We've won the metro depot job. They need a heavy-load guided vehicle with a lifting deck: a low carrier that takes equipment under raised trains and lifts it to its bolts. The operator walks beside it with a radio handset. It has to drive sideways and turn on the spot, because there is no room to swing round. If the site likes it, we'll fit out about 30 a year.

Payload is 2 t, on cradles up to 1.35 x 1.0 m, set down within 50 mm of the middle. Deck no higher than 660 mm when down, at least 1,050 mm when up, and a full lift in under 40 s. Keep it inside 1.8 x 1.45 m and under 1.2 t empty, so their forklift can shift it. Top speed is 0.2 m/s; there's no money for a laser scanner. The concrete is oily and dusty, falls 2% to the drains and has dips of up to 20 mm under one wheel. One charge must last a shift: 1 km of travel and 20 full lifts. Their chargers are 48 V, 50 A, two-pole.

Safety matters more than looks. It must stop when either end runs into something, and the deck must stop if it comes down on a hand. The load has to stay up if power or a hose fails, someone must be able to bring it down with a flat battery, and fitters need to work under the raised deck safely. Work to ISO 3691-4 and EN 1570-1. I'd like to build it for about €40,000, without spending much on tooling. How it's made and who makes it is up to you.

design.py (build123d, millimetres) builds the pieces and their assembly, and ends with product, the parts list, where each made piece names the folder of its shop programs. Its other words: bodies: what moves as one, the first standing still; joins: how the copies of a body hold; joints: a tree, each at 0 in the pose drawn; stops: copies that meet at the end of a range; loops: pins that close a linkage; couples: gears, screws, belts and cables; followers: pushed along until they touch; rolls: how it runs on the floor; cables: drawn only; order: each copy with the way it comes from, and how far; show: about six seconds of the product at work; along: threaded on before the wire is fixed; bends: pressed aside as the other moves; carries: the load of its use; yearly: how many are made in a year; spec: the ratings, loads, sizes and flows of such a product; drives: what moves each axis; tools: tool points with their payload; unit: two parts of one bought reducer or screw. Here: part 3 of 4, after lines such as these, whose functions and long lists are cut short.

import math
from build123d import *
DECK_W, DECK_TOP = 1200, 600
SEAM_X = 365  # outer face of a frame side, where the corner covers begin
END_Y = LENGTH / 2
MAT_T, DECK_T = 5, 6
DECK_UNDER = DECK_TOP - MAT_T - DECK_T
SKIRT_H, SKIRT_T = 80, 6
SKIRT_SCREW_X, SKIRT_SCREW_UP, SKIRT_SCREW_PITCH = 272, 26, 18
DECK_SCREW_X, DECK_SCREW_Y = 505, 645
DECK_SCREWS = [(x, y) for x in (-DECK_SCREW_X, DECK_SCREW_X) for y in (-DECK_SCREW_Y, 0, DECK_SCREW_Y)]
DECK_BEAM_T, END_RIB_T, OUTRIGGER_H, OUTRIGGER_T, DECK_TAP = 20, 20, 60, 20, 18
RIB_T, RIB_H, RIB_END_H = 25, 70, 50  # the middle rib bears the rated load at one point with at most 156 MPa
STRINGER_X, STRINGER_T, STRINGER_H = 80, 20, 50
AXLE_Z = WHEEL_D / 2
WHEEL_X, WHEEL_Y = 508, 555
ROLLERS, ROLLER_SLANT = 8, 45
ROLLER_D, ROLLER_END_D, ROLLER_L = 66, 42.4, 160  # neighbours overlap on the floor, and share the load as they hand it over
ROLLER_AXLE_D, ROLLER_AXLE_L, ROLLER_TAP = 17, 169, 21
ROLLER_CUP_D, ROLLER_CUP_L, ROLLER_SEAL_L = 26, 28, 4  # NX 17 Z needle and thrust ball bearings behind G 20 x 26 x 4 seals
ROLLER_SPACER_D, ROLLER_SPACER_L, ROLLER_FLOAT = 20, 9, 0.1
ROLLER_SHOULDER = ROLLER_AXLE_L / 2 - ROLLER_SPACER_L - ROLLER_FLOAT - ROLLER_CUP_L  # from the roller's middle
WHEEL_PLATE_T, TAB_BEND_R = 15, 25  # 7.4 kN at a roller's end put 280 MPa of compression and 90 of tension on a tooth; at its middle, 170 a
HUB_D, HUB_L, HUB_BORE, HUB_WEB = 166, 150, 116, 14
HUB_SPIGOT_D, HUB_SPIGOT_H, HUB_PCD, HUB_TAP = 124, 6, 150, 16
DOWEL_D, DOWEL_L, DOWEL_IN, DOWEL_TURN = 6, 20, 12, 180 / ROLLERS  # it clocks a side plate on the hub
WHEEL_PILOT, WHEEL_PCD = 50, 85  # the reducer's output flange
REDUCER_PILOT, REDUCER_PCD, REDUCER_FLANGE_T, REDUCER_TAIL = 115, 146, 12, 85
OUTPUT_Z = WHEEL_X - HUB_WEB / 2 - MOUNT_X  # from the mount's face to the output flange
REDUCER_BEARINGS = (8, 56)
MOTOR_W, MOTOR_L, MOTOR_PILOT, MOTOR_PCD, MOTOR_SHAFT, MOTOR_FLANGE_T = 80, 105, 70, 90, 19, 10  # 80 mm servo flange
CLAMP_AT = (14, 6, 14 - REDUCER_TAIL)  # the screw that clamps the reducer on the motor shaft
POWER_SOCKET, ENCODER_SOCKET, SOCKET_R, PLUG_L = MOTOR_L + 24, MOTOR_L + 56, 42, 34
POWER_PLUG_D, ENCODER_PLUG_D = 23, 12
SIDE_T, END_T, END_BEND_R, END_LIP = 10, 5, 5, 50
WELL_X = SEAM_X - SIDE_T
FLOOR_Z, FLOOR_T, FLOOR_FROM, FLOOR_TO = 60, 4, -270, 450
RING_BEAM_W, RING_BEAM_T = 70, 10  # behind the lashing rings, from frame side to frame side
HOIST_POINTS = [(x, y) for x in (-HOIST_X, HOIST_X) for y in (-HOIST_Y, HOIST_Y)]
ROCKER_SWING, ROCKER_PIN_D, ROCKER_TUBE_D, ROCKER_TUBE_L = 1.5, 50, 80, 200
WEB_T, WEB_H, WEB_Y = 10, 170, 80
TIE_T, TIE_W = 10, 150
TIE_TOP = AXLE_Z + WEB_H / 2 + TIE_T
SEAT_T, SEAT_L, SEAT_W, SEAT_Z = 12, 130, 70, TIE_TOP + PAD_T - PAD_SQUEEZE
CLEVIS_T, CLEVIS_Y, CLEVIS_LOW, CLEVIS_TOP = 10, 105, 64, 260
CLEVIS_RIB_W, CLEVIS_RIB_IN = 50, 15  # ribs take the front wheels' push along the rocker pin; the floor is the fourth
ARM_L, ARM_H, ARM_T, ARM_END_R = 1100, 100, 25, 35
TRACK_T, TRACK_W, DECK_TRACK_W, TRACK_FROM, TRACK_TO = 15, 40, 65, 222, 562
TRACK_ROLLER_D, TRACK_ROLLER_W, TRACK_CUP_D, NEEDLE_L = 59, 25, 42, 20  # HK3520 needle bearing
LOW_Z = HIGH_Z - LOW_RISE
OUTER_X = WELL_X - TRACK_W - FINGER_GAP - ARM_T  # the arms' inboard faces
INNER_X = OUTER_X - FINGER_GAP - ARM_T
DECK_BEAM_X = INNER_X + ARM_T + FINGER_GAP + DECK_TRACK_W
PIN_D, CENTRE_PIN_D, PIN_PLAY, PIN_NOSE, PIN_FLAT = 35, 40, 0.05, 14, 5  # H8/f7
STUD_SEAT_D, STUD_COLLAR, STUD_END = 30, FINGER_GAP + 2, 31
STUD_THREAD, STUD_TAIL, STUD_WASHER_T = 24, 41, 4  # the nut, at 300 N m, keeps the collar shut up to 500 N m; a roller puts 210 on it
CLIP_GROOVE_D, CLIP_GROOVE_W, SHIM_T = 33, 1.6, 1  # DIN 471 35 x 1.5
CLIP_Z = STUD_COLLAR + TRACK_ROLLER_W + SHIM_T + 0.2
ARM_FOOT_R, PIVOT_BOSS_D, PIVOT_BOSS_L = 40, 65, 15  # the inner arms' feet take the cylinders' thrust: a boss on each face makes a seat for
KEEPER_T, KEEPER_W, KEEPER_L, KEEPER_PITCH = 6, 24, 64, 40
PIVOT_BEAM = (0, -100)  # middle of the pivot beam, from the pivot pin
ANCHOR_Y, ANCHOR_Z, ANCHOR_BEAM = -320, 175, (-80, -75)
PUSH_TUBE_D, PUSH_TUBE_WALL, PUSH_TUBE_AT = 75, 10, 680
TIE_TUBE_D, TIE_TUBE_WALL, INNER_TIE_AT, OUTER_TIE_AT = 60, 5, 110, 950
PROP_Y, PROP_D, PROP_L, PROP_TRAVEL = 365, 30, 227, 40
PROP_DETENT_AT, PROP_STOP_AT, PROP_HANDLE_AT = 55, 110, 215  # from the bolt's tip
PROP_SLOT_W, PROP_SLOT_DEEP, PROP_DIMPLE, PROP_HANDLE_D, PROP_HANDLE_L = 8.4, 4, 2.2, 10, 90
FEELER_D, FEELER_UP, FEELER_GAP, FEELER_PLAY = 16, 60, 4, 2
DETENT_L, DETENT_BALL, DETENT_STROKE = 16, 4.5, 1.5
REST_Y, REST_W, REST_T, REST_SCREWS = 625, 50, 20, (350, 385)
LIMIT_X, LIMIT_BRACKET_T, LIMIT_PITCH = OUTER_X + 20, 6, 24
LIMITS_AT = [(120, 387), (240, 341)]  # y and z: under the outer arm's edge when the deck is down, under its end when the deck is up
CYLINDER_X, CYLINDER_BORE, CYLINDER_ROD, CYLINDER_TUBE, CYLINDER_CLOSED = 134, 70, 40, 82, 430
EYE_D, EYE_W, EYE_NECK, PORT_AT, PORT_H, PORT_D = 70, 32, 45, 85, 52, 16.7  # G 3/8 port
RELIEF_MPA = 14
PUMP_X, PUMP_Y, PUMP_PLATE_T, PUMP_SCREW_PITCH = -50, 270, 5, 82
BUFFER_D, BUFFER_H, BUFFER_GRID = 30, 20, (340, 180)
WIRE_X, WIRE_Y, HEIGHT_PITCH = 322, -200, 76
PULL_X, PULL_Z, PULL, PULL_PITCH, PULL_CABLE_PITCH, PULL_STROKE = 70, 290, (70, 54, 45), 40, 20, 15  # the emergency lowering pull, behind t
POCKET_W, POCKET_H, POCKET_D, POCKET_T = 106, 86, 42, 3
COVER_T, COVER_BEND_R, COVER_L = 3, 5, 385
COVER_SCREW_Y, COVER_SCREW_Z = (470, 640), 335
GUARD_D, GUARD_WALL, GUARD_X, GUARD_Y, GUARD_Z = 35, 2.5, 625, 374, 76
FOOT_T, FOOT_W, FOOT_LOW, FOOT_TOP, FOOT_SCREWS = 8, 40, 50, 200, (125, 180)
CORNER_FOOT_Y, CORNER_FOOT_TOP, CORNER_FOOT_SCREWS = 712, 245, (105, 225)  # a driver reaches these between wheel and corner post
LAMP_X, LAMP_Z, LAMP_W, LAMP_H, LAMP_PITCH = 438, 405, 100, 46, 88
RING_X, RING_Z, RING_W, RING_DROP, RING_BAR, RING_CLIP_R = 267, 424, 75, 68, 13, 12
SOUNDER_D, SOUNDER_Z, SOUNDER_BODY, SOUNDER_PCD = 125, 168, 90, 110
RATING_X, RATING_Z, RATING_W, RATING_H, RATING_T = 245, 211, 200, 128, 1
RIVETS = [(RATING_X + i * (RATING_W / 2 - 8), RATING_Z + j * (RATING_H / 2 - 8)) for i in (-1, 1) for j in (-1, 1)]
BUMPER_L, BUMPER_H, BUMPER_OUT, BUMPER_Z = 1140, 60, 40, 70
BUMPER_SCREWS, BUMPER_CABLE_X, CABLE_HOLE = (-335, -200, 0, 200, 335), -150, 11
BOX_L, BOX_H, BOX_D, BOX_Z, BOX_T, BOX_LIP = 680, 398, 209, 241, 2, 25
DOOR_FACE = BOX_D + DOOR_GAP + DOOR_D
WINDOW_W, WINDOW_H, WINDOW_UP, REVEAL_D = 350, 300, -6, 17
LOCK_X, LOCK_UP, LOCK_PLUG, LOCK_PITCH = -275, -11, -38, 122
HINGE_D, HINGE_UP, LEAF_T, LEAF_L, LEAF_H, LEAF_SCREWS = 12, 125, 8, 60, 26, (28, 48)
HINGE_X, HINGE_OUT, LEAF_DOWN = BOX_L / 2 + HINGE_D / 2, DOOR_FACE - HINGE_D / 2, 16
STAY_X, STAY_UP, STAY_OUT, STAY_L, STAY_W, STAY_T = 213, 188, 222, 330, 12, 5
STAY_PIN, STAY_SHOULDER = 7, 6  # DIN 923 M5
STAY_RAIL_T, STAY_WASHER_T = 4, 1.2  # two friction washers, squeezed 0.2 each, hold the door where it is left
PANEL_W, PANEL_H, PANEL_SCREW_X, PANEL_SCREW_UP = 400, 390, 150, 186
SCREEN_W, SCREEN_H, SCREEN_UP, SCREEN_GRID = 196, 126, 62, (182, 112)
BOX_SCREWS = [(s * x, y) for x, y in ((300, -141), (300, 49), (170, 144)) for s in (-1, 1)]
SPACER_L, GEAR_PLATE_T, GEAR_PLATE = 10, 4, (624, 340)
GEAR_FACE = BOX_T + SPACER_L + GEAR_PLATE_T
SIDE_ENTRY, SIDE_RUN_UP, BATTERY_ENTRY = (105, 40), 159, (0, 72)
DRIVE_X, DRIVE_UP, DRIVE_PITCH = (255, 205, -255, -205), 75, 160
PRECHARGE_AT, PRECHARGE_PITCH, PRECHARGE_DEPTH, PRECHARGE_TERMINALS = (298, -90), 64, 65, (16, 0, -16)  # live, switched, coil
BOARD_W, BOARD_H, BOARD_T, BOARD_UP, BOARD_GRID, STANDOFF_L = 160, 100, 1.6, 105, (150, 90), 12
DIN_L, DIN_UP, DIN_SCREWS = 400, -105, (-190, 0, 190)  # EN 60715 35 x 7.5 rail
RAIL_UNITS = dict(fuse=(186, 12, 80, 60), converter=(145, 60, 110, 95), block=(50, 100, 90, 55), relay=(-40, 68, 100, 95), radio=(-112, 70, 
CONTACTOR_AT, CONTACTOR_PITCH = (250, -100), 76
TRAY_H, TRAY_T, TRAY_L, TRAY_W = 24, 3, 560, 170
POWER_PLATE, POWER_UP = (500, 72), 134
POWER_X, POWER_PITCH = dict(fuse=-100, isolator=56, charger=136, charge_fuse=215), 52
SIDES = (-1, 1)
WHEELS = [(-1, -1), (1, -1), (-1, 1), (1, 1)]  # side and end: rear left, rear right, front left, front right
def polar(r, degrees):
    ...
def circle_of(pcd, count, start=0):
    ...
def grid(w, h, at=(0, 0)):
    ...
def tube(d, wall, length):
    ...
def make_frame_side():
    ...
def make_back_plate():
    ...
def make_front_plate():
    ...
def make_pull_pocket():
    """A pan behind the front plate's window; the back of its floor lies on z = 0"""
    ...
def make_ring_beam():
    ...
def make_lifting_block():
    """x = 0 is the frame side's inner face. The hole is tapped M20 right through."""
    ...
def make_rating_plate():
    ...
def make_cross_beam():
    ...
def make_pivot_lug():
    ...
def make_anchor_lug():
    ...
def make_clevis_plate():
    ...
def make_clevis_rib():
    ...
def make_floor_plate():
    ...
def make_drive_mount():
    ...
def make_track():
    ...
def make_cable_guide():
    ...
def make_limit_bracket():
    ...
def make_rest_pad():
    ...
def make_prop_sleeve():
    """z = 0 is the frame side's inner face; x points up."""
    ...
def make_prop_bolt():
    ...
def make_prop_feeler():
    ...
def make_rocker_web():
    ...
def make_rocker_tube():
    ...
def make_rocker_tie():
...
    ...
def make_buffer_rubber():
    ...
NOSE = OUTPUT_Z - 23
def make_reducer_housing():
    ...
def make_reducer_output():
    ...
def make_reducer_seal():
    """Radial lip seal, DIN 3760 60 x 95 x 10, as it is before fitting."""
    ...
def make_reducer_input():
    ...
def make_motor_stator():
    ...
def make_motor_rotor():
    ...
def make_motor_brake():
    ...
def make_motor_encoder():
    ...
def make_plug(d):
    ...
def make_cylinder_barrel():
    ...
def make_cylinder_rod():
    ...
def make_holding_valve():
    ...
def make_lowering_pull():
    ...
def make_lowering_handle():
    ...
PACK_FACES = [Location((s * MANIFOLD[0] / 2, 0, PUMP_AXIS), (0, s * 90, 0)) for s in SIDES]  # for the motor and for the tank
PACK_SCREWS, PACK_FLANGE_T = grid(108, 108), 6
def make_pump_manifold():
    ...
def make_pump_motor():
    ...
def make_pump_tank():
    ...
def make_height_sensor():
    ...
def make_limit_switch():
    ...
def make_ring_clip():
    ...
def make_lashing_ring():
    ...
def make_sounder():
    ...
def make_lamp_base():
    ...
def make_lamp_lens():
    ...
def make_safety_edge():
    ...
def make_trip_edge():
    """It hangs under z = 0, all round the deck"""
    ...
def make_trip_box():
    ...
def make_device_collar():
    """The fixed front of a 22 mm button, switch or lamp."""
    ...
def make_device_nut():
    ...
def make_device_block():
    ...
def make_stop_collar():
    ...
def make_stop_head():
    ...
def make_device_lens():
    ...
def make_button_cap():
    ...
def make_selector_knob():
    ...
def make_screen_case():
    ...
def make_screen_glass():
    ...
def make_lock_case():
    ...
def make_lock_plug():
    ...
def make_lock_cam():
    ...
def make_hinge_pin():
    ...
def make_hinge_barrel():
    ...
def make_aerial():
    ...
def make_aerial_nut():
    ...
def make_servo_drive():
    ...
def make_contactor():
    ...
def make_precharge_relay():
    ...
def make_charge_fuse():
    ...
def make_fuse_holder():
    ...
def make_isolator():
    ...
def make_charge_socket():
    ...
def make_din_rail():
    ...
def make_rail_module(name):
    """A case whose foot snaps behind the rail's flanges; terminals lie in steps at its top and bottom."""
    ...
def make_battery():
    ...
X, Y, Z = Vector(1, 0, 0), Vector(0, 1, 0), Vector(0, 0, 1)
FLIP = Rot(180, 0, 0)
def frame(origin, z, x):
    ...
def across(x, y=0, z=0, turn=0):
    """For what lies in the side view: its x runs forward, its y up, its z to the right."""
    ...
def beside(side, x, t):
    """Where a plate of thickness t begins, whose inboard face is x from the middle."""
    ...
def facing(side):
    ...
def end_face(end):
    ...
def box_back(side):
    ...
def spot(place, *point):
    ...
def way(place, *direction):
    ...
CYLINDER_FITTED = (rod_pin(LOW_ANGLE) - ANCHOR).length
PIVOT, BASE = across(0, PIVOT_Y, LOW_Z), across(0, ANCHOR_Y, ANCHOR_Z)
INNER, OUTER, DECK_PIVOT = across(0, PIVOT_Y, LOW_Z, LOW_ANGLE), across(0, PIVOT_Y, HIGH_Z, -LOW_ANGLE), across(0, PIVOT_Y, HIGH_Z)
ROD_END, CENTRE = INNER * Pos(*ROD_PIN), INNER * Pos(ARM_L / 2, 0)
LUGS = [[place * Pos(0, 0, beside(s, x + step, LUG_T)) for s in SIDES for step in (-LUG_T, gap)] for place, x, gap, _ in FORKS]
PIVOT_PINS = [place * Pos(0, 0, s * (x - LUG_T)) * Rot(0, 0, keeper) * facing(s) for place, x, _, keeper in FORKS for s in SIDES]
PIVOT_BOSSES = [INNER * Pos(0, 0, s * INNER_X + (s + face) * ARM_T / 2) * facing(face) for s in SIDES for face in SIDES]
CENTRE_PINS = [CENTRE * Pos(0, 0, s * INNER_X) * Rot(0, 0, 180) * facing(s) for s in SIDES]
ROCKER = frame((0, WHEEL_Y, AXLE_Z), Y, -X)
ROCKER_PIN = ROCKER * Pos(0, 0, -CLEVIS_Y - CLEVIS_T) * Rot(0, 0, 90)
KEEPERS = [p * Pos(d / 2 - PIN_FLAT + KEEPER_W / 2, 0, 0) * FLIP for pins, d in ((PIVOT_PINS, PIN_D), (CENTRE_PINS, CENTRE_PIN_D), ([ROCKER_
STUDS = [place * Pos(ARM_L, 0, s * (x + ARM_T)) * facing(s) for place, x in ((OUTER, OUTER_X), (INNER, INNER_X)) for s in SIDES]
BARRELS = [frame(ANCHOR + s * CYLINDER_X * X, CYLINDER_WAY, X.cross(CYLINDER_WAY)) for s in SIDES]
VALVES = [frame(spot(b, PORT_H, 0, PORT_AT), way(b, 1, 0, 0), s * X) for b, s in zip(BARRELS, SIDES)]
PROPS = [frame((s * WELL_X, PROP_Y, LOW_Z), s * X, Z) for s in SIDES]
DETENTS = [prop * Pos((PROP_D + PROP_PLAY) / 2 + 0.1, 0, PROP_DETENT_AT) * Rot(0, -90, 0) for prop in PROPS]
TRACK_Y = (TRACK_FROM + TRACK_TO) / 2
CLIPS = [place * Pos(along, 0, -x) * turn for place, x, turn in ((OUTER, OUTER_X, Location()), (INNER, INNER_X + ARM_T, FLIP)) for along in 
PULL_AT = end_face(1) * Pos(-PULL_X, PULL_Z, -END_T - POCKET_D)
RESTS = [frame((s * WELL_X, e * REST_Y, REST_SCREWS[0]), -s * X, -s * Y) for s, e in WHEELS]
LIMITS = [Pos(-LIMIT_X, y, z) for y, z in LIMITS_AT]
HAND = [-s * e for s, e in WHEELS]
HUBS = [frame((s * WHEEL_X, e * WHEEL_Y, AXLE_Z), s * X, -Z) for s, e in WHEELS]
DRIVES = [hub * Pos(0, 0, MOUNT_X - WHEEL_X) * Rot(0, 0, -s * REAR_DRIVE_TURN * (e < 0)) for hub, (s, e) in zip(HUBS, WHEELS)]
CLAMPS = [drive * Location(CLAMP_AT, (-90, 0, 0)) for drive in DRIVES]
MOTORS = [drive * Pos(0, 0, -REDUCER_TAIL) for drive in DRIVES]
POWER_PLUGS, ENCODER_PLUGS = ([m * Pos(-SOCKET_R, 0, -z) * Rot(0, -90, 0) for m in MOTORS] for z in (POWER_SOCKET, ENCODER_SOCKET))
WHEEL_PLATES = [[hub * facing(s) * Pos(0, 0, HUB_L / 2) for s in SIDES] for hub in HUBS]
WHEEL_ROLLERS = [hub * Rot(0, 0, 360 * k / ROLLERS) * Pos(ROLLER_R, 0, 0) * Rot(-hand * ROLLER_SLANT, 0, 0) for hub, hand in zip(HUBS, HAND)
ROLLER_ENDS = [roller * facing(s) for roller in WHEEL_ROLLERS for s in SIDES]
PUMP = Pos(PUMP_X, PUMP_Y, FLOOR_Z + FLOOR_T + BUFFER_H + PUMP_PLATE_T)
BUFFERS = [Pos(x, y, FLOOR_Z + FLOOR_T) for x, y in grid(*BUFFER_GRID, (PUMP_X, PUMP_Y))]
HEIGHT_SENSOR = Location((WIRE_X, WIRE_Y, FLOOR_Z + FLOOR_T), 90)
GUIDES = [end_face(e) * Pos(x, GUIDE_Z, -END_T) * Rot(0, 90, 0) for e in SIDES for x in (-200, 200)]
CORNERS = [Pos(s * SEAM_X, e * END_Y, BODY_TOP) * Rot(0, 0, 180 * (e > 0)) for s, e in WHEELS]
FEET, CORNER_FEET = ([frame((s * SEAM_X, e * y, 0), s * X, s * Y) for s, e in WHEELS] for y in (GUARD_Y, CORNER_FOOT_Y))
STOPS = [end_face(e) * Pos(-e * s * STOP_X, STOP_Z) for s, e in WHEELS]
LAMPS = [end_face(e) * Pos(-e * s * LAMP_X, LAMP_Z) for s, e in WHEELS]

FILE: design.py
RINGS = [end_face(e) * Pos(-e * s * RING_X, RING_Z) for s, e in WHEELS]
SOUNDERS = [end_face(e) * Pos(0, SOUNDER_Z) for e in SIDES]
BUMPERS = [end_face(e) * Pos(0, BUMPER_Z) for e in SIDES]

CABINET, BATTERY_BOX = BOXES = [box_back(s) for s in SIDES]
LIDS = [box * Rot(0, 0, turn) * Pos(0, BOX_H / 2) for box in BOXES for turn in (0, 180)]
DOORS = [box * Pos(0, 0, DOOR_FACE) for box in BOXES]
LOCKS = [place * Pos(LOCK_X, LOCK_UP) for place in DOORS]
HINGES = [box * Pos(HINGE_X, up, HINGE_OUT) * Rot(-90, 0, 0) for box in BOXES for up in (-HINGE_UP, HINGE_UP)]
LEAVES = [box * Pos(BOX_L / 2, up - LEAF_DOWN, HINGE_OUT - HINGE_D / 2) * Rot(0, 90, 0) for box in BOXES for up in (-HINGE_UP, HINGE_UP)]
STAYS = [box * Pos(STAY_X, STAY_UP, STAY_OUT) * Rot(90, 0, 0) for box in BOXES]
SLIDERS = [stay * Pos(-STAY_L, 0, STAY_T + 0.5) for stay in STAYS]
GEAR, POWER = (box * Pos(0, 0, GEAR_FACE) for box in BOXES)
PANEL = CABINET * Pos(0, 0, BOX_D + BOX_T)
PANEL_SCREWS = grid(2 * PANEL_SCREW_X, 2 * PANEL_SCREW_UP)
DEVICES = [PANEL * Pos(*p) for p in PANEL_DEVICES]
MODULES = {name: GEAR * Pos(sizes[0], DIN_UP) for name, sizes in RAIL_UNITS.items()}
AERIAL = LIDS[0] * Pos(0, 0, 40) * Rot(-90, 0, 0)
GROMMETS = [*[CABINET * Pos(s * (BOX_L / 2 - BOX_T), *SIDE_ENTRY) * Rot(0, s * 90, 0) for s in SIDES], BATTERY_BOX * Pos(*BATTERY_ENTRY)]

SKIRT_Z, SKIRT_LOW = DECK_UNDER - SKIRT_H / 2, DECK_UNDER - SKIRT_H
TRIP_BOXES = [end_face(-1) * Pos(s * SKIRT_SCREW_X, SKIRT_LOW + SKIRT_SCREW_UP, -SKIRT_T) for s in SIDES]


def lengthwise(x, y, z):
    """For what lies in the end view: its x runs to the right, its y up, its z backward."""
    return frame((x, y, z), -Y, X)


if __name__ == "__main__":
    many = lambda piece, places: [place * piece for place in places]
    each = lambda places, points, z=0: [place * Pos(*point, z) for place in places for point in points]
    collar, ring_nut, contact_block, lens = make_device_collar(), make_device_nut(), make_device_block(), make_device_lens()
    behind = lambda places, t: [place * Pos(0, 0, -t) for place in places]
    pair = lambda pitch: [(0, s * pitch / 2) for s in SIDES]
    assembly = Compound(children=[
        *many(make_frame_side(), [across(beside(s, WELL_X, SIDE_T)) for s in SIDES]),  # Frame side
        end_face(-1) * make_back_plate(),  # Back plate-1
        end_face(1) * make_front_plate(),  # Front plate-1
        *many(make_ring_beam(), [Pos(0, e * (END_Y - END_T - RING_BEAM_W / 2), RING_Z - RING_BEAM_T / 2) for e in SIDES]),  # Ring beam
        *many(make_lifting_block(), [Location((math.copysign(WELL_X, x), y, RING_Z), 180 * (x > 0)) for x, y in HOIST_POINTS]),  # Lifting block
        *many(make_cross_beam(), [PIVOT * Pos(*PIVOT_BEAM, -WELL_X), BASE * Pos(*ANCHOR_BEAM, -WELL_X)]),  # Cross beam
        *many(make_pivot_lug(), LUGS[0]),  # Pivot lug
        *many(make_anchor_lug(), LUGS[1]),  # Anchor lug
        *many(make_clevis_plate(), [ROCKER * Pos(0, 0, beside(s, CLEVIS_Y, CLEVIS_T)) for s in SIDES]),  # Clevis plate
        *many(make_clevis_rib(), [Pos(0, WHEEL_Y + e * (CLEVIS_Y + CLEVIS_T + CLEVIS_RIB_W / 2), z - CLEVIS_T / 2) for e, z in ((-1, CLEVIS_TOP - CLEVIS_RIB_IN), (1, CLEVIS_TOP - CLEVIS_RIB_IN), (1, CLEVIS_LOW + CLEVIS_RIB_IN))]),  # Clevis rib
        Pos(0, 0, FLOOR_Z) * make_floor_plate(),  # Floor plate-1
        *many(make_drive_mount(), [hub * Pos(0, 0, SEAM_X - WHEEL_X) for hub in HUBS]),  # Drive mount
        *many(make_track(), [Location((s * (WELL_X - TRACK_W / 2), TRACK_Y, LOW_Z - TRACK_ROLLER_D / 2 + up), 90) for s in SIDES for up in (-TRACK_T, TRACK_GAP)]),  # Track
        *many(make_cable_guide(), GUIDES),  # Cable guide
        *many(make_limit_bracket(), [Pos(-WELL_X, y, z - LIMIT_BRACKET_T) for y, z in LIMITS_AT]),  # Limit bracket
        LIMITS[0] * Pos(7, 0) * Rot(0, 0, 180) * make_limit_switch(),  # Low limit switch-1
        LIMITS[1] * Pos(7, 0) * Rot(0, 0, 180) * make_limit_switch(),  # High limit switch-1
        *many(make_cap_screw(4, 10), each(LIMITS, pair(LIMIT_PITCH), 5)),  # Limit screw
        *many(make_rest_pad(), RESTS),  # Rest pad
        *many(make_cap_screw(10, 30), each(RESTS, [(0, z - REST_SCREWS[0]) for z in REST_SCREWS], REST_T)),  # Rest screw
        *many(make_prop_sleeve(), PROPS),  # Prop sleeve
        *many(make_prop_bolt(), PROPS),  # Prop bolt
        *many(make_dowel(PROP_HANDLE_D, PROP_HANDLE_L), [prop * Pos(FEELER_UP + FEELER_D / 2 + 1 - PROP_HANDLE_L, 0, PROP_HANDLE_AT) * Rot(0, 90, 0) for prop in PROPS]),  # Prop handle
        *many(make_prop_feeler(), each(PROPS, [(FEELER_UP, 0)])),  # Prop feeler
        *many(make_set_screw(), [prop * Pos(PROP_D / 2 - PROP_SLOT_DEEP + 13, 0, PROP_STOP_AT) * Rot(0, 90, 0) for prop in PROPS]),  # Prop screw
        *many(make_detent_body(), DETENTS),  # Detent body
        *many(make_detent_ball(), DETENTS),  # Detent ball
        *many(make_rocker_web(), [ROCKER * Pos(0, 0, beside(s, WEB_Y, WEB_T)) for s in SIDES]),  # Rocker web
        ROCKER * Pos(0, 0, -ROCKER_TUBE_L / 2) * Rot(0, 0, 90) * make_rocker_tube(),  # Rocker tube-1
        *many(make_rocker_tie(), [Location((s * (SEAM_X - TIE_W / 2), WHEEL_Y, TIE_TOP - TIE_T), 90) for s in SIDES]),  # Rocker tie
        *many(make_rocker_pad(), [Location((s * WELL_X, WHEEL_Y, TIE_TOP), 90) for s in SIDES]),  # Rocker pad
        *many(make_rocker_seat(), [Location((s * WELL_X, WHEEL_Y, SEAT_Z), 90) for s in SIDES]),  # Rocker seat
        *many(make_rocker_bush(), [ROCKER * Pos(0, 0, s * ROCKER_TUBE_L / 2) * facing(-s) for s in SIDES]),  # Rocker bush
        ROCKER_PIN * make_rocker_pin(),  # Rocker pin-1
        *many(make_foot_pin(), PIVOT_PINS[:2]),  # Foot pin
        *many(make_pivot_pin(), PIVOT_PINS[2:]),  # Pivot pin
        *many(make_centre_pin(), CENTRE_PINS),  # Centre pin
        *many(make_keeper(), KEEPERS),  # Keeper
        *many(make_cap_screw(8, 16), each(KEEPERS, pair(KEEPER_PITCH), KEEPER_T)),  # Keeper screw
        *many(make_grease_nipple(), [*[p * Pos(0, 0, -PIN_NOSE) * FLIP for p in PIVOT_PINS], *behind(CENTRE_PINS, -CENTRE_PIN_L - CENTRE_HEAD_H), Pos(0, WHEEL_Y, AXLE_Z + ROCKER_TUBE_D / 2)]),  # Grease nipple
        *many(make_inner_arm(), [INNER * Pos(0, 0, beside(s, INNER_X, ARM_T)) for s in SIDES]),  # Inner arm
        *many(make_outer_arm(), [OUTER * Pos(0, 0, beside(s, OUTER_X, ARM_T)) for s in SIDES]),  # Outer arm
        *many(make_pivot_boss(), PIVOT_BOSSES),  # Pivot boss
        *many(make_centre_boss(), [CENTRE * Pos(0, 0, s * (INNER_X + ARM_T)) * facing(s) for s in SIDES]),  # Centre boss
        *many(make_cable_clip(), CLIPS),  # Cable clip
        *many(make_button_screw(6, 12), behind(CLIPS, -2)),  # Clip screw
        INNER * Pos(PUSH_TUBE_AT, 0, -INNER_X) * make_push_tube(),  # Push tube-1
        INNER * Pos(INNER_TIE_AT, 0, -INNER_X) * make_inner_tie(),  # Inner tie-1
        OUTER * Pos(OUTER_TIE_AT, 0, -OUTER_X) * make_outer_tie(),  # Outer tie-1
        *many(make_rod_lug(), LUGS[2]),  # Rod lug
        *many(make_pivot_bush(), [boss * Pos(0, 0, PIVOT_BOSS_L) * FLIP for boss in PIVOT_BOSSES] + [OUTER * Pos(0, 0, s * OUTER_X) * facing(s) for s in SIDES]),  # Pivot bush
        *many(make_centre_bush(), [CENTRE * Pos(0, 0, s * OUTER_X) * facing(s) for s in SIDES]),  # Centre bush
        *many(make_stud_boss(), STUDS),  # Stud boss
        *many(make_roller_stud(), STUDS),  # Roller stud
        *many(tube(44, 9.5, STUD_WASHER_T), behind(STUDS, ARM_T + STUD_WASHER_T)),  # Stud washer
        *many(make_lock_nut(STUD_THREAD), [stud * Pos(0, 0, -ARM_T - STUD_WASHER_T) * FLIP for stud in STUDS]),  # Stud nut
        *many(make_track_roller(), behind(STUDS, -STUD_COLLAR - 0.1)),  # Track roller
        *many(make_needle_bearing(PIN_D, TRACK_CUP_D, NEEDLE_L), behind(STUDS, (NEEDLE_L - TRACK_ROLLER_W) / 2 - STUD_COLLAR)),  # Track bearing
        *many(tube(45, 4.95, SHIM_T), behind(STUDS, SHIM_T - CLIP_Z)),  # Track shim
        *many(make_circlip(), behind(STUDS, -CLIP_Z - 0.05)),  # Circlip
        *many(make_cylinder_barrel(), BARRELS),  # Cylinder barrel
        *many(make_cylinder_rod(), behind(BARRELS, CYLINDER_CLOSED - CYLINDER_FITTED)),  # Cylinder rod
        *many(make_holding_valve(), VALVES),  # Holding valve
        PULL_AT * make_pull_pocket(),  # Pull pocket-1
        PULL_AT * make_lowering_pull(),  # Lowering pull-1
        PULL_AT * make_lowering_handle(),  # Lowering handle-1
        *many(make_button_screw(6, 12), each([PULL_AT], pair(PULL_PITCH), POCKET_T)),  # Pull screw
        PUMP * Pos(0, 0, -PUMP_PLATE_T) * make_pump_plate(),  # Pump plate-1
        PUMP * make_pump_manifold(),  # Pump manifold-1
        PUMP * make_pump_motor(),  # Pump motor-1
        PUMP * make_pump_tank(),  # Pump tank-1
        *many(make_cap_screw(10, 20), each([PUMP * FLIP], pair(PUMP_SCREW_PITCH), PUMP_PLATE_T)),  # Pump screw
        *many(make_cap_screw(6, 16), each([PUMP * face for face in PACK_FACES], PACK_SCREWS, PACK_FLANGE_T)),  # Pack screw
        *many(make_buffer_rubber(), BUFFERS),  # Buffer rubber
        *many(make_buffer_stud(), [*BUFFERS, *[b * Pos(0, 0, BUFFER_H) * FLIP for b in BUFFERS]]),  # Buffer stud
        *many(make_lock_nut(8), [*[b * Pos(0, 0, -FLOOR_T) * FLIP for b in BUFFERS], *behind(BUFFERS, -BUFFER_H - PUMP_PLATE_T)]),  # Buffer nut
        HEIGHT_SENSOR * make_height_sensor(),  # Height sensor-1

        *many(make_cap_screw(4, 8), each([HEIGHT_SENSOR * Rot(0, 0, 90)], pair(HEIGHT_PITCH), 4)),  # Sensor screw
        *many(make_deck_beam(), [across(beside(s, DECK_BEAM_X, DECK_BEAM_T), 0, DECK_UNDER) for s in SIDES]),  # Deck beam
        *many(make_deck_track(), [Location((s * (DECK_BEAM_X - DECK_TRACK_W / 2), TRACK_Y, DECK_UNDER - TRACK_T - down), 90) for s in SIDES for down in (TRACK_GAP + TRACK_T, 0)]),  # Deck track
        *many(make_side_skirt(), [frame((s * DECK_W / 2, 0, SKIRT_LOW), Z, s * Y) for s in SIDES]),  # Side skirt
        frame((0, END_Y, SKIRT_LOW), Z, -X) * make_end_skirt(),  # End skirt-1
        Pos(0, -END_Y, SKIRT_LOW) * make_back_skirt(),  # Back skirt-1
        Pos(0, 0, SKIRT_LOW) * make_trip_edge(),  # Trip edge-1
        *many(make_trip_box(), TRIP_BOXES),  # Trip box
        *many(make_button_screw(4, 12), each(TRIP_BOXES, pair(SKIRT_SCREW_PITCH), SKIRT_T)),  # Skirt screw
        *many(make_end_rib(), [lengthwise(0, e * DECK_SCREW_Y + END_RIB_T / 2, SKIRT_Z) for e in SIDES]),  # End rib
        lengthwise(0, RIB_T / 2, DECK_UNDER) * make_middle_rib(),  # Middle rib-1
        *many(make_stringer(), [across(s * STRINGER_X - STRINGER_T / 2, e * (RIB_T + STRINGER_L) / 2, DECK_UNDER - STRINGER_H / 2) for s, e in WHEELS]),  # Stringer
        *many(make_outrigger(), [Location((math.copysign(DECK_BEAM_X + DECK_BEAM_T, x), y, DECK_UNDER), 180 * (x < 0)) for x, y in DECK_SCREWS]),  # Outrigger
        *many(make_deck_lug(), LUGS[3]),  # Deck lug
        Pos(0, 0, DECK_UNDER) * make_deck_plate(),  # Deck plate-1
        Pos(0, 0, DECK_TOP - MAT_T) * make_deck_mat(),  # Deck mat-1
        *many(make_button_screw(8, 20), [Pos(x, y, DECK_TOP - MAT_T) for x, y in DECK_SCREWS]),  # Deck screw
        *many(make_reducer_housing(), DRIVES),  # Reducer housing
        *many(tube(95, 17.5, 23), [d * Pos(0, 0, z) for d in DRIVES for z in REDUCER_BEARINGS]),  # Reducer bearing
        *many(make_reducer_seal(), behind(DRIVES, 11 - NOSE)),  # Reducer seal
        *many(make_reducer_output(), DRIVES),  # Reducer output
        *many(make_reducer_input(), DRIVES),  # Reducer input
        *many(make_cap_screw(10, 30), each(DRIVES, circle_of(REDUCER_PCD, 8), REDUCER_FLANGE_T)),  # Reducer screw
        *many(make_cap_screw(5, 16), CLAMPS),  # Clamp screw
        *many(make_motor_stator(), MOTORS),  # Motor stator
        *many(make_motor_rotor(), MOTORS),  # Motor rotor
        *many(make_motor_brake(), MOTORS),  # Motor brake
        *many(make_motor_encoder(), MOTORS),  # Motor encoder
        *many(make_cap_screw(6, 20), each([m * FLIP for m in MOTORS], circle_of(MOTOR_PCD, 4, 45), MOTOR_FLANGE_T)),  # Motor screw
        *many(make_plug(POWER_PLUG_D), POWER_PLUGS),  # Motor plug
        *many(make_plug(ENCODER_PLUG_D), ENCODER_PLUGS),  # Encoder plug
        *many(make_wheel_hub(), HUBS),  # Wheel hub
        *many(make_cap_screw(10, 30), each(HUBS, circle_of(WHEEL_PCD, 8), HUB_WEB / 2)),  # Wheel screw
        *many(make_right_wheel_plate(), WHEEL_PLATES[1] + WHEEL_PLATES[2]),  # Right wheel plate
        *many(make_left_wheel_plate(), WHEEL_PLATES[0] + WHEEL_PLATES[3]),  # Left wheel plate
        *many(make_button_screw(8, 25), each(sum(WHEEL_PLATES, []), circle_of(HUB_PCD, ROLLERS), WHEEL_PLATE_T)),  # Hub screw
        *many(make_dowel(DOWEL_D, DOWEL_L), each(sum(WHEEL_PLATES, []), [polar(HUB_PCD / 2, DOWEL_TURN)], -DOWEL_IN)),  # Hub dowel
        *many(make_roller_axle(), WHEEL_ROLLERS),  # Roller axle
        *many(make_roller_core(), WHEEL_ROLLERS),  # Roller core
        *many(make_roller_tyre(), WHEEL_ROLLERS),  # Roller tyre
        *many(make_needle_bearing(ROLLER_AXLE_D, ROLLER_CUP_D, ROLLER_CUP_L), behind(ROLLER_ENDS, -ROLLER_SHOULDER)),  # Roller bearing
        *many(make_roller_seal(), behind(ROLLER_ENDS, ROLLER_SEAL_L - ROLLER_L / 2)),  # Roller seal
        *many(make_roller_spacer(), behind(ROLLER_ENDS, ROLLER_SPACER_L - ROLLER_AXLE_L / 2)),  # Roller spacer
        *many(make_button_screw(8, 30), behind(ROLLER_ENDS, -TAB_FACE - WHEEL_PLATE_T)),  # Axle screw
        *many(make_right_cover(), CORNERS[1:3]),  # Right cover
        *many(make_left_cover(), CORNERS[::3]),  # Left cover
        *many(make_guard_rail(), [frame((s * GUARD_X, e * (GUARD_Y + GUARD_RAIL_L), GUARD_Z), -e * Y, -s * X) for s, e in WHEELS]),  # Guard rail
        *many(make_guard_return(), [frame((s * (SEAM_X + FOOT_T), e * GUARD_Y, GUARD_Z), s * X, e * Y) for s, e in WHEELS]),  # Guard return
        *many(make_cover_foot(), FEET),  # Cover foot
        *many(make_corner_foot(), [frame((s * (SEAM_X + FOOT_T / 2), e * CORNER_FOOT_Y, 0), e * X, e * Y) for s, e in WHEELS]),  # Corner foot
        *many(make_cap_screw(8, 16), each(FEET, [(0, z) for z in FOOT_SCREWS], FOOT_T) + each(CORNER_FEET, [(0, z) for z in CORNER_FOOT_SCREWS], FOOT_T)),  # Foot screw
        *many(make_cap_screw(8, 12), [frame((s * (SEAM_X + COVER_T), e * y, COVER_SCREW_Z), s * X, Y) for s, e in WHEELS for y in COVER_SCREW_Y]),  # Cover screw
        *many(make_stop_collar(), STOPS),  # Stop collar
        *many(make_stop_head(), STOPS),  # Stop head
        *many(ring_nut, behind(STOPS, COVER_T)),  # Stop nut
        *many(contact_block, STOPS),  # Stop contacts
        *many(make_lamp_base(), LAMPS),  # Lamp base
        *many(make_lamp_lens(), LAMPS),  # Lamp lens
        *many(make_button_screw(3, 10), each([lamp * Rot(0, 0, 90) for lamp in LAMPS], pair(LAMP_PITCH), 6)),  # Lamp screw
        *many(make_ring_clip(), RINGS),  # Ring clip
        *many(make_lashing_ring(), RINGS),  # Lashing ring
        *many(make_sounder(), SOUNDERS),  # Sounder
        *many(make_button_screw(4, 10), each(SOUNDERS, circle_of(SOUNDER_PCD, 4, 45), 5)),  # Sounder screw
        end_face(-1) * Pos(RATING_X, RATING_Z) * make_rating_plate(),  # Rating plate-1
        *many(make_rivet(), each([end_face(-1)], RIVETS, RATING_T)),  # Rivet
        *many(make_bumper_rail(), BUMPERS),  # Bumper rail
        *many(make_button_screw(5, 10), each(BUMPERS, [(x, 0) for x in BUMPER_SCREWS], 4)),  # Bumper screw
        *many(make_safety_edge(), BUMPERS),  # Safety edge
        *many(make_cable_grommet(), each(BUMPERS, [(BUMPER_CABLE_X, 0)])),  # Cable grommet
        CABINET * make_cabinet(),  # Cabinet-1
        BATTERY_BOX * make_battery_box(),  # Battery box-1
        *many(make_box_lid(), LIDS),  # Box lid
        *many(make_grommet(), behind(GROMMETS, -BOX_T)),  # Grommet
        CABINET * make_edge_guard(),  # Edge guard-1
        DOORS[0] * make_cabinet_door(),  # Cabinet door-1
        DOORS[1] * make_battery_door(),  # Battery door-1
        *many(make_window_reveal(), [DOORS[0] * Pos(0, WINDOW_UP, -BOX_T) * Rot(0, 0, turn) for turn in (0, 180)]),  # Window reveal
        *many(make_hinge_pin(), HINGES),  # Hinge pin
        *many(make_hinge_barrel(), HINGES),  # Hinge barrel
        *many(make_hinge_leaf(), LEAVES),  # Hinge leaf
        *many(make_button_screw(5, 12), each(LEAVES, [(a, 0) for a in LEAF_SCREWS], LEAF_T)),  # Hinge screw
        *many(make_clinch_nut(), [*each([leaf * FLIP for leaf in LEAVES], [(a, 0) for a in LEAF_SCREWS], BOX_T), *each([PANEL * FLIP], PANEL_SCREWS, 2 * BOX_T)]),  # Clinch nut
        *many(make_stay_lug(), behind(STAYS, STAY_SHOULDER)),  # Stay lug
        *many(make_door_stay(), behind(STAYS, -0.5)),  # Door stay
        *many(make_stay_rail(), behind(SLIDERS, (STAY_RAIL_T - STAY_SHOULDER) / 2)),  # Stay rail
        *many(tube(11, 2.1, STAY_WASHER_T), [slider * Pos(0, 0, z) for slider in SLIDERS for z in (0, STAY_SHOULDER - STAY_WASHER_T)]),  # Stay washer
        *many(make_stay_screw(), STAYS + SLIDERS),  # Stay screw
        *many(make_door_pad(), each(DOORS, [((BOX_LIP - BOX_L) / 2, 0)], -BOX_T)),  # Door pad
        *many(make_lock_case(), LOCKS),  # Lock case
        *many(make_lock_plug(), each(LOCKS, [(0, LOCK_PLUG)])),  # Lock plug
        *many(make_lock_cam(), each(LOCKS, [(0, LOCK_PLUG)])),  # Lock cam
        *many(make_button_screw(4, 6), each([lock * FLIP for lock in LOCKS], pair(LOCK_PITCH), BOX_T)),  # Lock screw
        PANEL * Pos(0, 0, -BOX_T) * make_operator_panel(),  # Operator panel-1
        *many(make_button_screw(5, 8), each([PANEL], PANEL_SCREWS)),  # Panel screw
        PANEL * Pos(0, SCREEN_UP) * make_screen_case(),  # Screen case-1
        PANEL * Pos(0, SCREEN_UP) * make_screen_glass(),  # Screen glass-1
        *many(make_button_screw(4, 8), each([PANEL * Pos(0, SCREEN_UP) * FLIP], grid(*SCREEN_GRID), BOX_T)),  # Screen screw
        *many(collar, DEVICES[:3]),  # Pilot collar
        *many(ring_nut, behind(DEVICES[:3], BOX_T)),  # Pilot nut
        *many(contact_block, DEVICES[:3]),  # Pilot block
        DEVICES[0] * lens,  # Orange lens-1
        DEVICES[1] * lens,  # Green lens-1
        DEVICES[2] * lens,  # Fault lens-1
        *many(collar, DEVICES[3:6]),  # Button collar
        *many(ring_nut, behind(DEVICES[3:6], BOX_T)),  # Button nut
        *many(contact_block, DEVICES[3:6]),  # Button contacts
        *many(make_button_cap(), DEVICES[3:6]),  # Button cap
        *many(collar, DEVICES[6:]),  # Selector collar
        *many(ring_nut, behind(DEVICES[6:], BOX_T)),  # Selector nut
        *many(contact_block, DEVICES[6:]),  # Selector contacts
        *many(make_selector_knob(), DEVICES[6:]),  # Selector knob
        AERIAL * make_aerial(),  # Aerial-1
        AERIAL * Pos(0, 0, -BOX_T) * make_aerial_nut(),  # Aerial nut-1
        *many(tube(16, 3.7, SPACER_L), each([CABINET], BOX_SCREWS, BOX_T) + each([BATTERY_BOX], BOX_SCREWS[4:], BOX_T)),  # Spacer
        *many(make_cap_screw(8, 25), each([GEAR], BOX_SCREWS) + each([POWER], BOX_SCREWS[4:])),  # Box screw
        GEAR * Pos(0, 0, -GEAR_PLATE_T) * make_gear_plate(),  # Gear plate-1
        *many(make_servo_drive(), [GEAR * Pos(x, DRIVE_UP) for x in DRIVE_X]),  # Servo drive
        GEAR * Pos(*CONTACTOR_AT) * make_contactor(),  # Contactor-1
        GEAR * Pos(*PRECHARGE_AT) * make_precharge_relay(),  # Precharge relay-1
        *many(make_cap_screw(4, 8), each([GEAR], DRIVE_SCREWS + CONTACTOR_SCREWS + PRECHARGE_SCREWS, 3) + each([POWER], POWER_SCREWS, 3)),  # Gear screw
        GEAR * Pos(0, DIN_UP) * make_din_rail(),  # Mounting rail-1
        *many(make_button_screw(4, 6), each([GEAR], [(x, DIN_UP) for x in DIN_SCREWS], 1)),  # Rail screw
        MODULES["fuse"] * make_rail_module("fuse"),  # Control fuse-1
        MODULES["converter"] * make_rail_module("converter"),  # Converter-1
        MODULES["block"] * make_rail_module("block"),  # Distribution block-1
        MODULES["relay"] * make_rail_module("relay"),  # Safety relay-1
        MODULES["radio"] * make_rail_module("radio"),  # Radio receiver-1
        MODULES["tilt"] * make_rail_module("tilt"),  # Tilt sensor-1
        *many(make_standoff(), each([GEAR], grid(*BOARD_GRID, (0, BOARD_UP)))),  # Standoff
        GEAR * Pos(0, BOARD_UP, STANDOFF_L) * make_controller_board(),  # Controller board-1
        *many(make_button_screw(3, 6), each([GEAR], grid(*BOARD_GRID, (0, BOARD_UP)), STANDOFF_L + BOARD_T)),  # Board screw
        BATTERY_BOX * Pos(0, BOX_T + TRAY_H - BOX_H / 2, TRAY_W / 2 + 12) * Rot(-90, 0, 0) * make_battery_tray(),  # Battery tray-1
        BATTERY_BOX * Pos(0, 0, BOX_T) * make_battery(),  # Battery-1
        *many(make_cap_screw(8, 16), each([BATTERY_BOX], BOX_SCREWS[:4], BOX_T + 3)),  # Battery screw
        POWER * Pos(0, 0, -GEAR_PLATE_T) * make_power_plate(),  # Power plate-1
        POWER * Pos(POWER_X["fuse"], POWER_UP) * make_fuse_holder(),  # Main fuse-1
        POWER * Pos(POWER_X["isolator"], POWER_UP) * make_isolator(),  # Isolator-1
        POWER * Pos(POWER_X["charger"], POWER_UP) * make_charge_socket(),  # Charge socket-1
        POWER * Pos(POWER_X["charge_fuse"], POWER_UP) * make_charge_fuse(),  # Charge fuse-1
    ])


# ---------------------------------------------------------------- the product

S355, S235, DC01 = "structural steel S355", "mild steel S235", "steel DC01"
YELLOW, PALE, DARK = "#e0b400 paint", "#c4c6cc paint", "#3a3634 paint"
PITCH = {3: 0.5, 4: 0.7, 5: 0.8, 6: 1, 8: 1.25, 10: 1.5, 12: 1.75, 24: 3}


def made(material, finish, *names):
    return {name: {"folder": name.lower().replace(" ", "_"), "material": material, "finish": finish} for name in names}


def standard(size, *names, finish="zinc steel"):
    return {name: {"bought": size, "finish": finish} for name in names}


def unit(what, material, finish, grams, *threads):
    return {"bought": what, "material": material, "finish": finish, "grams": grams, **({"threads": list(threads)} if threads else {})}


def thread(male, d, start, end, pitch=None):
    return {"male": male, "d": d, "pitch": pitch or PITCH[d], "from": [round(c, 4) for c in start], "to": [round(c, 4) for c in end]}


def tapped(d, points, z0, z1):
    return [thread(False, d, (*p, z0), (*p, z1)) for p in points]


def device(name, what, block, collar_finish="chrome"):
    return {f"{name} collar": unit(what, "pa6", collar_finish, 14, thread(True, 22, (0, 0, 0), (0, 0, -13), 1.5)),
            f"{name} nut": unit(what, "pa6", "grey plastic", 4, thread(False, 22, (0, 0, 0), (0, 0, -6), 1.5)),
            f"{name} {block}": unit(what, "pa6", "grey plastic", 24)}


REDUCER = "three-stage planetary hub reducer 160:1, 520 N m, 12 kN radial, IP65 lip seal, with a free-wheel screw for towing"
MOTOR = "brushless servo motor 48 V 270 W, 1.27 N m at 7 A, 2000 rpm at most, 80 flange, with 24 V 3.2 N m brake and 1000-line encoder"
CYLINDER = "single-acting hydraulic cylinder 70/40 x 200, eye ends for 35 mm pins, 250 bar"  # one alone holds the rated load, at 214 bar
POWER_PACK = "hydraulic power pack 48 V 1.5 kW, 3 l/min, relief 140 bar, 4 l tank, with pressure sensor and a proportional lowering valve with cable-pull override"
STOP_BUTTON = "shallow latching mushroom emergency stop for a 22 mm hole, 24 V, two NC contacts"
PILOT, BUTTON, SELECTOR = "signal lamp 22 mm, LED, 24 V", "industrial push button 22 mm, momentary, 2 NO", "selector switch 22 mm, 2 NO"
DETENT, HAND_LOWERING = "ball plunger M8 x 16, slot, steel, 15 to 30 N", "remote pull with T-handle and return spring, 15 mm stroke, for three Bowden cables"
LAMP, RING, LOCK, HINGE = "blue LED warning lamp 24 V 3 W", "weld-on lashing ring 2 t", "flush-pull cabinet lock with quarter-turn cam", "lift-off barrel hinge to weld on, 12 x 60"
BUFFER, SCREEN, PUCK = "rubber buffer mount 30 x 20 M8, two studs 20 mm", "touch panel 7 inch, 24 V 6 W, CAN, with brass M4 inserts", "puck aerial 433 MHz"

# Screws in the wheels, drives, keepers, rest pads, prop sleeves and stays are set with medium thread locker.
pieces = {
    **made(S355, YELLOW, "Frame side", "Cross beam", "Pivot lug", "Anchor lug", "Clevis plate", "Clevis rib", "Floor plate", "Drive mount", "Track", "Cable guide", "Limit bracket", "Prop sleeve", "Ring beam", "Lifting block", "Rocker seat",
           "Rocker web", "Rocker tube", "Rocker tie", "Inner arm", "Outer arm", "Pivot boss", "Centre boss", "Stud boss", "Push tube", "Inner tie", "Outer tie", "Rod lug",
           "Deck beam", "Deck track", "Side skirt", "End skirt", "Back skirt", "End rib", "Middle rib", "Stringer", "Outrigger", "Deck lug"),
    **made(S235, YELLOW, "Back plate", "Front plate", "Pull pocket", "Right cover", "Left cover", "Guard rail", "Guard return", "Cover foot", "Corner foot"),
    **made("steel C45", "zinc steel", "Prop bolt", "Prop feeler"),
    **made(S355, "zinc steel", "Rest pad", "Keeper", "Pump plate"),
    **made(S355, DARK, "Deck plate"),
    **made("rubber NBR", "#45403e rubber", "Deck mat"),
    **made("rubber NR", "black rubber", "Rocker pad"),
    **made("phosphor bronze", "bronze", "Pivot bush", "Centre bush", "Rocker bush"),
    **made("alloy steel 42CrMo4", "steel", "Foot pin", "Pivot pin", "Centre pin", "Rocker pin"),
    **made("case-hardening steel 16MnCr5", "steel", "Roller stud", "Roller axle"),
    **made("bearing steel 100Cr6", "steel", "Track roller"),
    **made("steel C45", "blackened steel", "Wheel hub"),
    **made("alloy steel 42CrMo4", "#55585c paint", "Right wheel plate", "Left wheel plate"),  # bent hot, then hardened and tempered to a yield of 750 MPa
    **made("stainless steel 303", "stainless steel", "Roller spacer"),
    **made(S355, "steel", "Roller core"),
    **made("rubber", "#77767a rubber", "Roller tyre"),  # hot-cast polyurethane of 95 Shore A, bonded to the blasted and primed core
    **made("aluminium 6063-T6", "aluminium", "Bumper rail"),
    **made("aluminium 5052-H32", "#8c8c90 paint", "Rating plate"),
    **made(DC01, PALE, "Cabinet", "Battery box", "Box lid", "Cabinet door", "Battery door", "Window reveal", "Battery tray"),
    **made(S235, PALE, "Hinge leaf", "Stay lug", "Stay rail"),
    **made(S355, "zinc steel", "Door stay"),
    **made(DC01, "#38393d paint", "Operator panel"),
    **made("galvanised steel DX51D", "zinc steel", "Gear plate", "Power plate"),
    **made("FR4", "green", "Controller board"),
    **standard("ISO4762 M4x8", "Gear screw", "Sensor screw"), **standard("ISO4762 M4x10", "Limit screw"), **standard("ISO4762 M5x16", "Clamp screw"), **standard("ISO4762 M6x16", "Pack screw"), **standard("ISO4762 M6x20", "Motor screw"),
    **standard("ISO4762 M8x12", "Cover screw"), **standard("ISO4762 M8x16", "Keeper screw", "Foot screw", "Battery screw"), **standard("ISO4762 M8x25", "Box screw"),
    **standard("ISO4762 M10x20", "Pump screw"), **standard("ISO4762 M10x30", "Rest screw", "Reducer screw", "Wheel screw"),
    **standard("ISO7380 M3x6", "Board screw"), **standard("ISO7380 M4x6", "Lock screw", "Rail screw"), **standard("ISO7380 M4x8", "Screen screw"),
    **standard("ISO7380 M3x10", "Lamp screw", finish="blackened steel"), **standard("ISO7380 M4x10", "Sounder screw", finish="blackened steel"),
    **standard("ISO7380 M5x8", "Panel screw"), **standard("ISO7380 M5x12", "Hinge screw"),
    **standard("ISO7380 M5x10", "Bumper screw"), **standard("ISO7380 M8x20", "Deck screw", finish="blackened steel"),
    **standard("ISO7380 M8x25", "Hub screw", finish="blackened steel"), **standard("ISO7380 M8x30", "Axle screw", finish="blackened steel"),
    **standard("ISO7380 M4x12", "Skirt screw"), **standard("ISO7380 M6x12", "Clip screw", "Pull screw"), **standard("ISO4026 M8x12", "Prop screw"),
    **standard("ISO2338 6x20", "Hub dowel", finish="steel"), **standard("ISO2338 10x90", "Prop handle", finish="red paint"),
    **standard("ISO7040 M8", "Buffer nut"), **standard("ISO7040 M24", "Stud nut"), **standard("ISO7089 M24", "Stud washer"), **standard("CLINCH M5", "Clinch nut"), **standard("RIVET 4x6", "Rivet", finish="aluminium"),
    "Detent body": unit(DETENT, "mild steel", "blackened steel", 4.8, thread(True, 8, (0, 0, -DETENT_L), (0, 0, 0))), "Detent ball": unit(DETENT, "hardened steel", "steel", 0.4),
    "Cable clip": unit("screw-down cable clip for a 4.5 mm cable", "pa6", "black plastic", 1),
    "Stay washer": unit("rubber friction washer 6.8 x 11 x 1.2", "rubber", "black rubber", 0.1),
    "Stay screw": unit("slotted pan head shoulder screw DIN 923 M5 x 6", "zinc steel", "zinc steel", 5, thread(True, 5, (0, 0, 0), (0, 0, -STAY_SHOULDER))),
    "Door pad": unit("self-adhesive EPDM foam pad 40 x 15 x 28", "foam", "black rubber", 2),
    "Grease nipple": unit("straight cone-head grease nipple with an M6 thread", "zinc steel", "zinc steel", 3, thread(True, 6, (0, 0, 0), (0, 0, -5.5))),
    "Standoff": unit("hexagon standoff M3 x 12, male and female", "brass", "brass", 2, thread(True, 3, (0, 0, 0), (0, 0, -6)), thread(False, 3, (0, 0, STANDOFF_L), (0, 0, STANDOFF_L - 7))),
    "Spacer": unit("spacer sleeve 16 x 8.6 x 10", "zinc steel", "zinc steel", 11),
    "Track bearing": unit("drawn cup needle bearing HK3520, 35 x 42 x 20", "bearing steel 100Cr6", "steel", 44),
    "Roller bearing": unit("needle roller and thrust ball bearing NX 17 Z, 17 x 26 x 28, greased, 15 kN radial and 12 kN axial static", "bearing steel 100Cr6", "steel", 52),
    "Track shim": unit("shim ring DIN 988 35 x 45 x 1", "spring steel", "steel", 5),
    "Roller seal": unit("lip sealing ring G 20 x 26 x 4", "rubber NBR", "black rubber", 1.8),
    "Circlip": unit("shaft circlip DIN 471 35 x 1.5, groove 33 x 1.6", "spring steel", "blackened steel", 4),
    "Grommet": {**unit("rubber grommet for a 35 mm hole, 35 x 28, 2 mm panel", "rubber", "black rubber", 5.3), "flexible": True},
    "Cable grommet": unit("push-in rubber grommet for an 11 mm hole, 7 mm bore", "rubber", "black rubber", 1),
    "Edge guard": unit("rubber grommet strip for a 2 mm panel", "rubber", "black rubber", 25),
    "Buffer rubber": unit(BUFFER, "rubber", "black rubber", 14),
    "Buffer stud": unit(BUFFER, "zinc steel", "zinc steel", 17, thread(True, 8, (0, 0, 0), (0, 0, -20))),
    "Reducer housing": unit(REDUCER, "steel", "#4a4d52 paint", 7600, *tapped(6, circle_of(MOTOR_PCD, 4, 45), -REDUCER_TAIL, 14 - REDUCER_TAIL)),
    "Reducer output": unit(REDUCER, "hardened steel", "steel", 5400, *tapped(10, circle_of(WHEEL_PCD, 8), OUTPUT_Z, OUTPUT_Z - 20)),
    "Reducer input": unit(REDUCER, "hardened steel", "steel", 420, thread(False, 5, (CLAMP_AT[0], -0.75, CLAMP_AT[2]), (CLAMP_AT[0], -14, CLAMP_AT[2]))),
    "Reducer bearing": unit(REDUCER, "bearing steel 100Cr6", "steel", 610),  # taper roller bearings 32012
    "Reducer seal": unit(REDUCER, "rubber NBR", "black rubber", 50),
    "Motor stator": unit(MOTOR, "aluminium", "black paint", 1700),
    "Motor rotor": unit(MOTOR, "steel", "steel", 800),
    "Motor brake": unit(MOTOR, "steel", "black paint", 800, thread(True, POWER_PLUG_D, (-SOCKET_R, 0, -POWER_SOCKET), (-SOCKET_R - 10, 0, -POWER_SOCKET), 1)),
    "Motor encoder": unit(MOTOR, "aluminium", "red paint", 150, thread(True, ENCODER_PLUG_D, (-SOCKET_R, 0, -ENCODER_SOCKET), (-SOCKET_R - 10, 0, -ENCODER_SOCKET), 1)),
    "Motor plug": unit("keyed power plug M23, 30 A, 3 + earth + 2 brake pins", "nickel-plated zinc", "nickel", 90, thread(False, POWER_PLUG_D, (0, 0, 0), (0, 0, 10), 1)),
    "Encoder plug": unit("keyed signal plug M12, 8 pins", "nickel-plated zinc", "nickel", 20, thread(False, ENCODER_PLUG_D, (0, 0, 0), (0, 0, 10), 1)),
    "Cylinder barrel": unit(CYLINDER, "steel", "black paint", 7400, thread(False, PORT_D, (PORT_H, 0, PORT_AT), (PORT_H - 12, 0, PORT_AT), 1.337)),
    "Cylinder rod": unit(CYLINDER, "steel, hard chromed", "chrome", 5000),
    "Holding valve": unit("2/2 seat valve 24 V 18 W, normally closed, free flow into the cylinder, with hose-burst valve, 240 bar thermal relief and cable-pull override, G 3/8, 250 bar", "steel", "zinc steel", 900, thread(True, PORT_D, (0, 0, 0), (0, 0, -10), 1.337)),
    "Lowering pull": unit(HAND_LOWERING, "aluminium", "aluminium", 320, *tapped(6, [(0, s * PULL_PITCH / 2) for s in SIDES], 0, -12)), "Lowering handle": unit(HAND_LOWERING, "steel", "red paint", 85),
    "Pump manifold": unit(POWER_PACK, "aluminium", "aluminium", 5500, *tapped(10, [(0, s * PUMP_SCREW_PITCH / 2) for s in SIDES], 0, 18), *[thread(False, 6, spot(face, *p, 0), spot(face, *p, -14)) for face in PACK_FACES for p in PACK_SCREWS]),
    "Pump motor": unit(POWER_PACK, "steel", "black paint", 8500),
    "Pump tank": unit(POWER_PACK, "steel", "#2b2b2e paint", 6500),
    "Height sensor": unit("draw-wire sensor 1000 mm, CAN, 24 V", "aluminium", "blue paint", 450),
    "Low limit switch": unit("inductive proximity switch, flat, shielded, 8 mm range, three-wire PNP, normally open, 24 V", "pbt", "blue plastic", 30),
    "High limit switch": unit("inductive proximity switch, flat, shielded, 8 mm range, three-wire PNP, normally closed, 24 V", "pbt", "orange plastic", 30),
    **device("Stop", STOP_BUTTON, "contacts", "yellow plastic"), "Stop head": unit(STOP_BUTTON, "pa6", "#a01230 plastic", 14),
    **device("Pilot", PILOT, "block", "black plastic"),
    "Orange lens": unit(PILOT, "pc", "orange plastic", 3), "Green lens": unit(PILOT, "pc", "#30d070 plastic", 3), "Fault lens": unit(PILOT, "pc", "#401010 plastic", 3),
    **device("Button", BUTTON, "contacts"), "Button cap": unit(BUTTON, "pc", "black plastic", 2),
    **device("Selector", SELECTOR, "contacts"), "Selector knob": unit(SELECTOR, "pa6", "black plastic", 4),
    "Lamp base": unit(LAMP, "aluminium", "aluminium", 60), "Lamp lens": unit(LAMP, "pc", "#4a7dff plastic", 20),
    "Ring clip": unit(RING, S355, YELLOW, 230), "Lashing ring": unit(RING, "forged steel", "#b01c18 paint", 230),
    "Sounder": unit("voice sounder 24 V 5 W, flush, 125 mm", "abs", "black plastic", 350),
    "Safety edge": unit("safety edge 60 x 40, EPDM, 8k2 contact strip, switching within 6 mm, 24 V", "rubber EPDM", "#38383a rubber", 1300),
    "Trip edge": unit("self-adhesive safety edge 25 x 15, EPDM, made up as a frame with two leads, 24 V", "rubber EPDM", "black rubber", 1100),
    "Trip box": unit("junction box 50 x 36 x 25 with M4 inserts", "pa6", "grey plastic", 35, *tapped(4, [(0, s * SKIRT_SCREW_PITCH / 2) for s in SIDES], 0, -8)),
    "Hinge pin": unit(HINGE, S235, PALE, 32), "Hinge barrel": unit(HINGE, S235, PALE, 19),
    "Lock case": unit(LOCK, "zinc", "#404048 paint", 190, *tapped(4, [(0, s * LOCK_PITCH / 2) for s in SIDES], 0, 5)),
    "Lock plug": unit(LOCK, "zinc", "#404048 paint", 40), "Lock cam": unit(LOCK, "zinc steel", "zinc steel", 28),
    "Screen case": unit(SCREEN, "abs", "black plastic", 520, *tapped(4, grid(*SCREEN_GRID), 0, 8)), "Screen glass": unit(SCREEN, "glass", "#6a7080 plastic", 50),
    "Aerial": unit(PUCK, "abs", "black plastic", 45, thread(True, 12, (0, 0, 0), (0, 0, -12), 1)), "Aerial nut": unit(PUCK, "brass", "nickel", 5, thread(False, 12, (0, 0, 0), (0, 0, -4), 1)),
    "Servo drive": unit("servo drive 48 V, 15 A, 20 A peak, CAN, with brake output", "aluminium", "black paint", 750),
    "Contactor": unit("main contactor 48 V 200 A, coil 24 V 8 W, with mirror contact", "pa6", "black plastic", 520),
    "Precharge relay": unit("precharge relay, coil 24 V, with a 22 ohm 50 W resistor and a 5 A fuse", "aluminium", "aluminium", 140),
    "Mounting rail": unit("mounting rail EN 60715 35 x 7.5", "zinc steel", "zinc steel", 130),
    "Control fuse": unit("fuse terminal with a 15 A 80 V blade fuse, rail clip", "pa6", "grey plastic", 30),
    "Converter": unit("DC/DC converter 48 V to 24 V 15 A, short-circuit proof, rail clip", "aluminium", "aluminium", 850),
    "Distribution block": unit("two-pole distribution block 250 A with four 20 A fuses and one of 60 A, rail clip", "pa6", "grey plastic", 520),
    "Safety relay": unit("configurable two-channel safety relay 24 V, with safety-edge, reset, muting and feedback inputs and five outputs, rail clip", "pa6", "yellow plastic", 420),
    "Radio receiver": unit("radio remote receiver 24 V, CAN, with stop, raise, lower and back-off contacts, rail clip; sold with its hold-to-run handset", "abs", "orange plastic", 280),
    "Tilt sensor": unit("tilt sensor 24 V, CAN, rail clip", "pa6", "blue plastic", 90),
    "Battery": unit("lithium iron phosphate battery 48 V 100 Ah, with protection, thermistors and CAN management", "steel", "#24384f paint", 45000),
    "Main fuse": unit("fuse 200 A 80 V in its holder", "pa6", "black plastic", 180),
    "Charge fuse": unit("fuse 60 A 80 V in its holder", "pa6", "black plastic", 70),
    "Isolator": unit("battery isolator switch 48 V 250 A", "pa6", "red plastic", 260),
    "Charge socket": unit("keyed two-pole charging connector 48 V 50 A, with terminals for 16 mm2", "pc", "blue plastic", 90),
}


def xyz(vector):
    return [round(c, 4) + 0.0 for c in Vector(vector)]


def some(name, *numbers):
    return [f"{name}-{n}" for n in numbers]


def lot(name, k, count=1):
    """The copies that belong to the k-th of several like groups, counted from 0."""
    return some(name, *range(k * count + 1, (k + 1) * count + 1))

def kit(k, *names):
    return [f"{name}-{k + 1}" for name in names]


def joined(kind, firsts, seconds):
    return [[a, b, kind] for a in firsts for b in seconds]


def paired(kind, firsts, seconds):
    return [[a, b, kind] for a, b in zip(firsts, seconds)]


def hinge(name, on, moves, place, **more):
    return {"name": name, "type": "hinge", "on": on, "moves": moves, "at": xyz(spot(place)), "axis": xyz(way(place)), **more}


def slide(name, place, travel, **more):
    return {"name": name, "type": "slide", "on": "chassis", "moves": name, "at": xyz(spot(place)), "axis": xyz(way(place)), "range": [0, travel], **more}


def put(copies, toward=None, travel=60):
    return {"put": copies, **({"from": xyz(toward), "travel": travel} if toward else {})}


def led(copies, *moves):
    return {"put": copies, "path": [xyz(move) for move in moves]}


def group(name, *steps):
    return {"group": name, "steps": list(steps)}


BOTH = list(enumerate(SIDES))
HALF = ["left", "right"]
CORNER = ["rear left", "rear right", "front left", "front right"]
BOX_NAMES = ["cabinet", "battery"]
CARRIER = ["chassis", "chassis", "rocker", "rocker"]
DRIVE_KIT = ["Reducer housing", "Reducer seal", "Motor stator", "Motor brake", "Motor encoder", "Motor plug", "Encoder plug"]
CYLINDER_NEWTONS = round(RELIEF_MPA * math.pi * CYLINDER_BORE**2 / 4)


def pinned(k):
    return kit(k, "Grease nipple", "Keeper") + lot("Keeper screw", k, 2) + (kit(k, "Foot pin") if k < 2 else kit(k - 2, "Pivot pin") if k < 8 else kit(k - 8, "Centre pin"))


def wheel_plates(k):
    return lot("Right wheel plate", k - 1, 2) if HAND[k] > 0 else lot("Left wheel plate", k // 3, 2)


def cover(k):
    return lot("Right cover", k - 1) if HAND[k] > 0 else lot("Left cover", k // 3)


def drive_case(k):
    return kit(k, *DRIVE_KIT) + lot("Reducer bearing", k, 2) + lot("Reducer screw", k, 8) + lot("Motor screw", k, 4)


def stud_kit(k):
    return kit(k, "Stud boss", "Roller stud", "Stud washer", "Stud nut", "Track shim", "Circlip")


SKIRT_ENDS = ["Back skirt-1", "End skirt-1"]
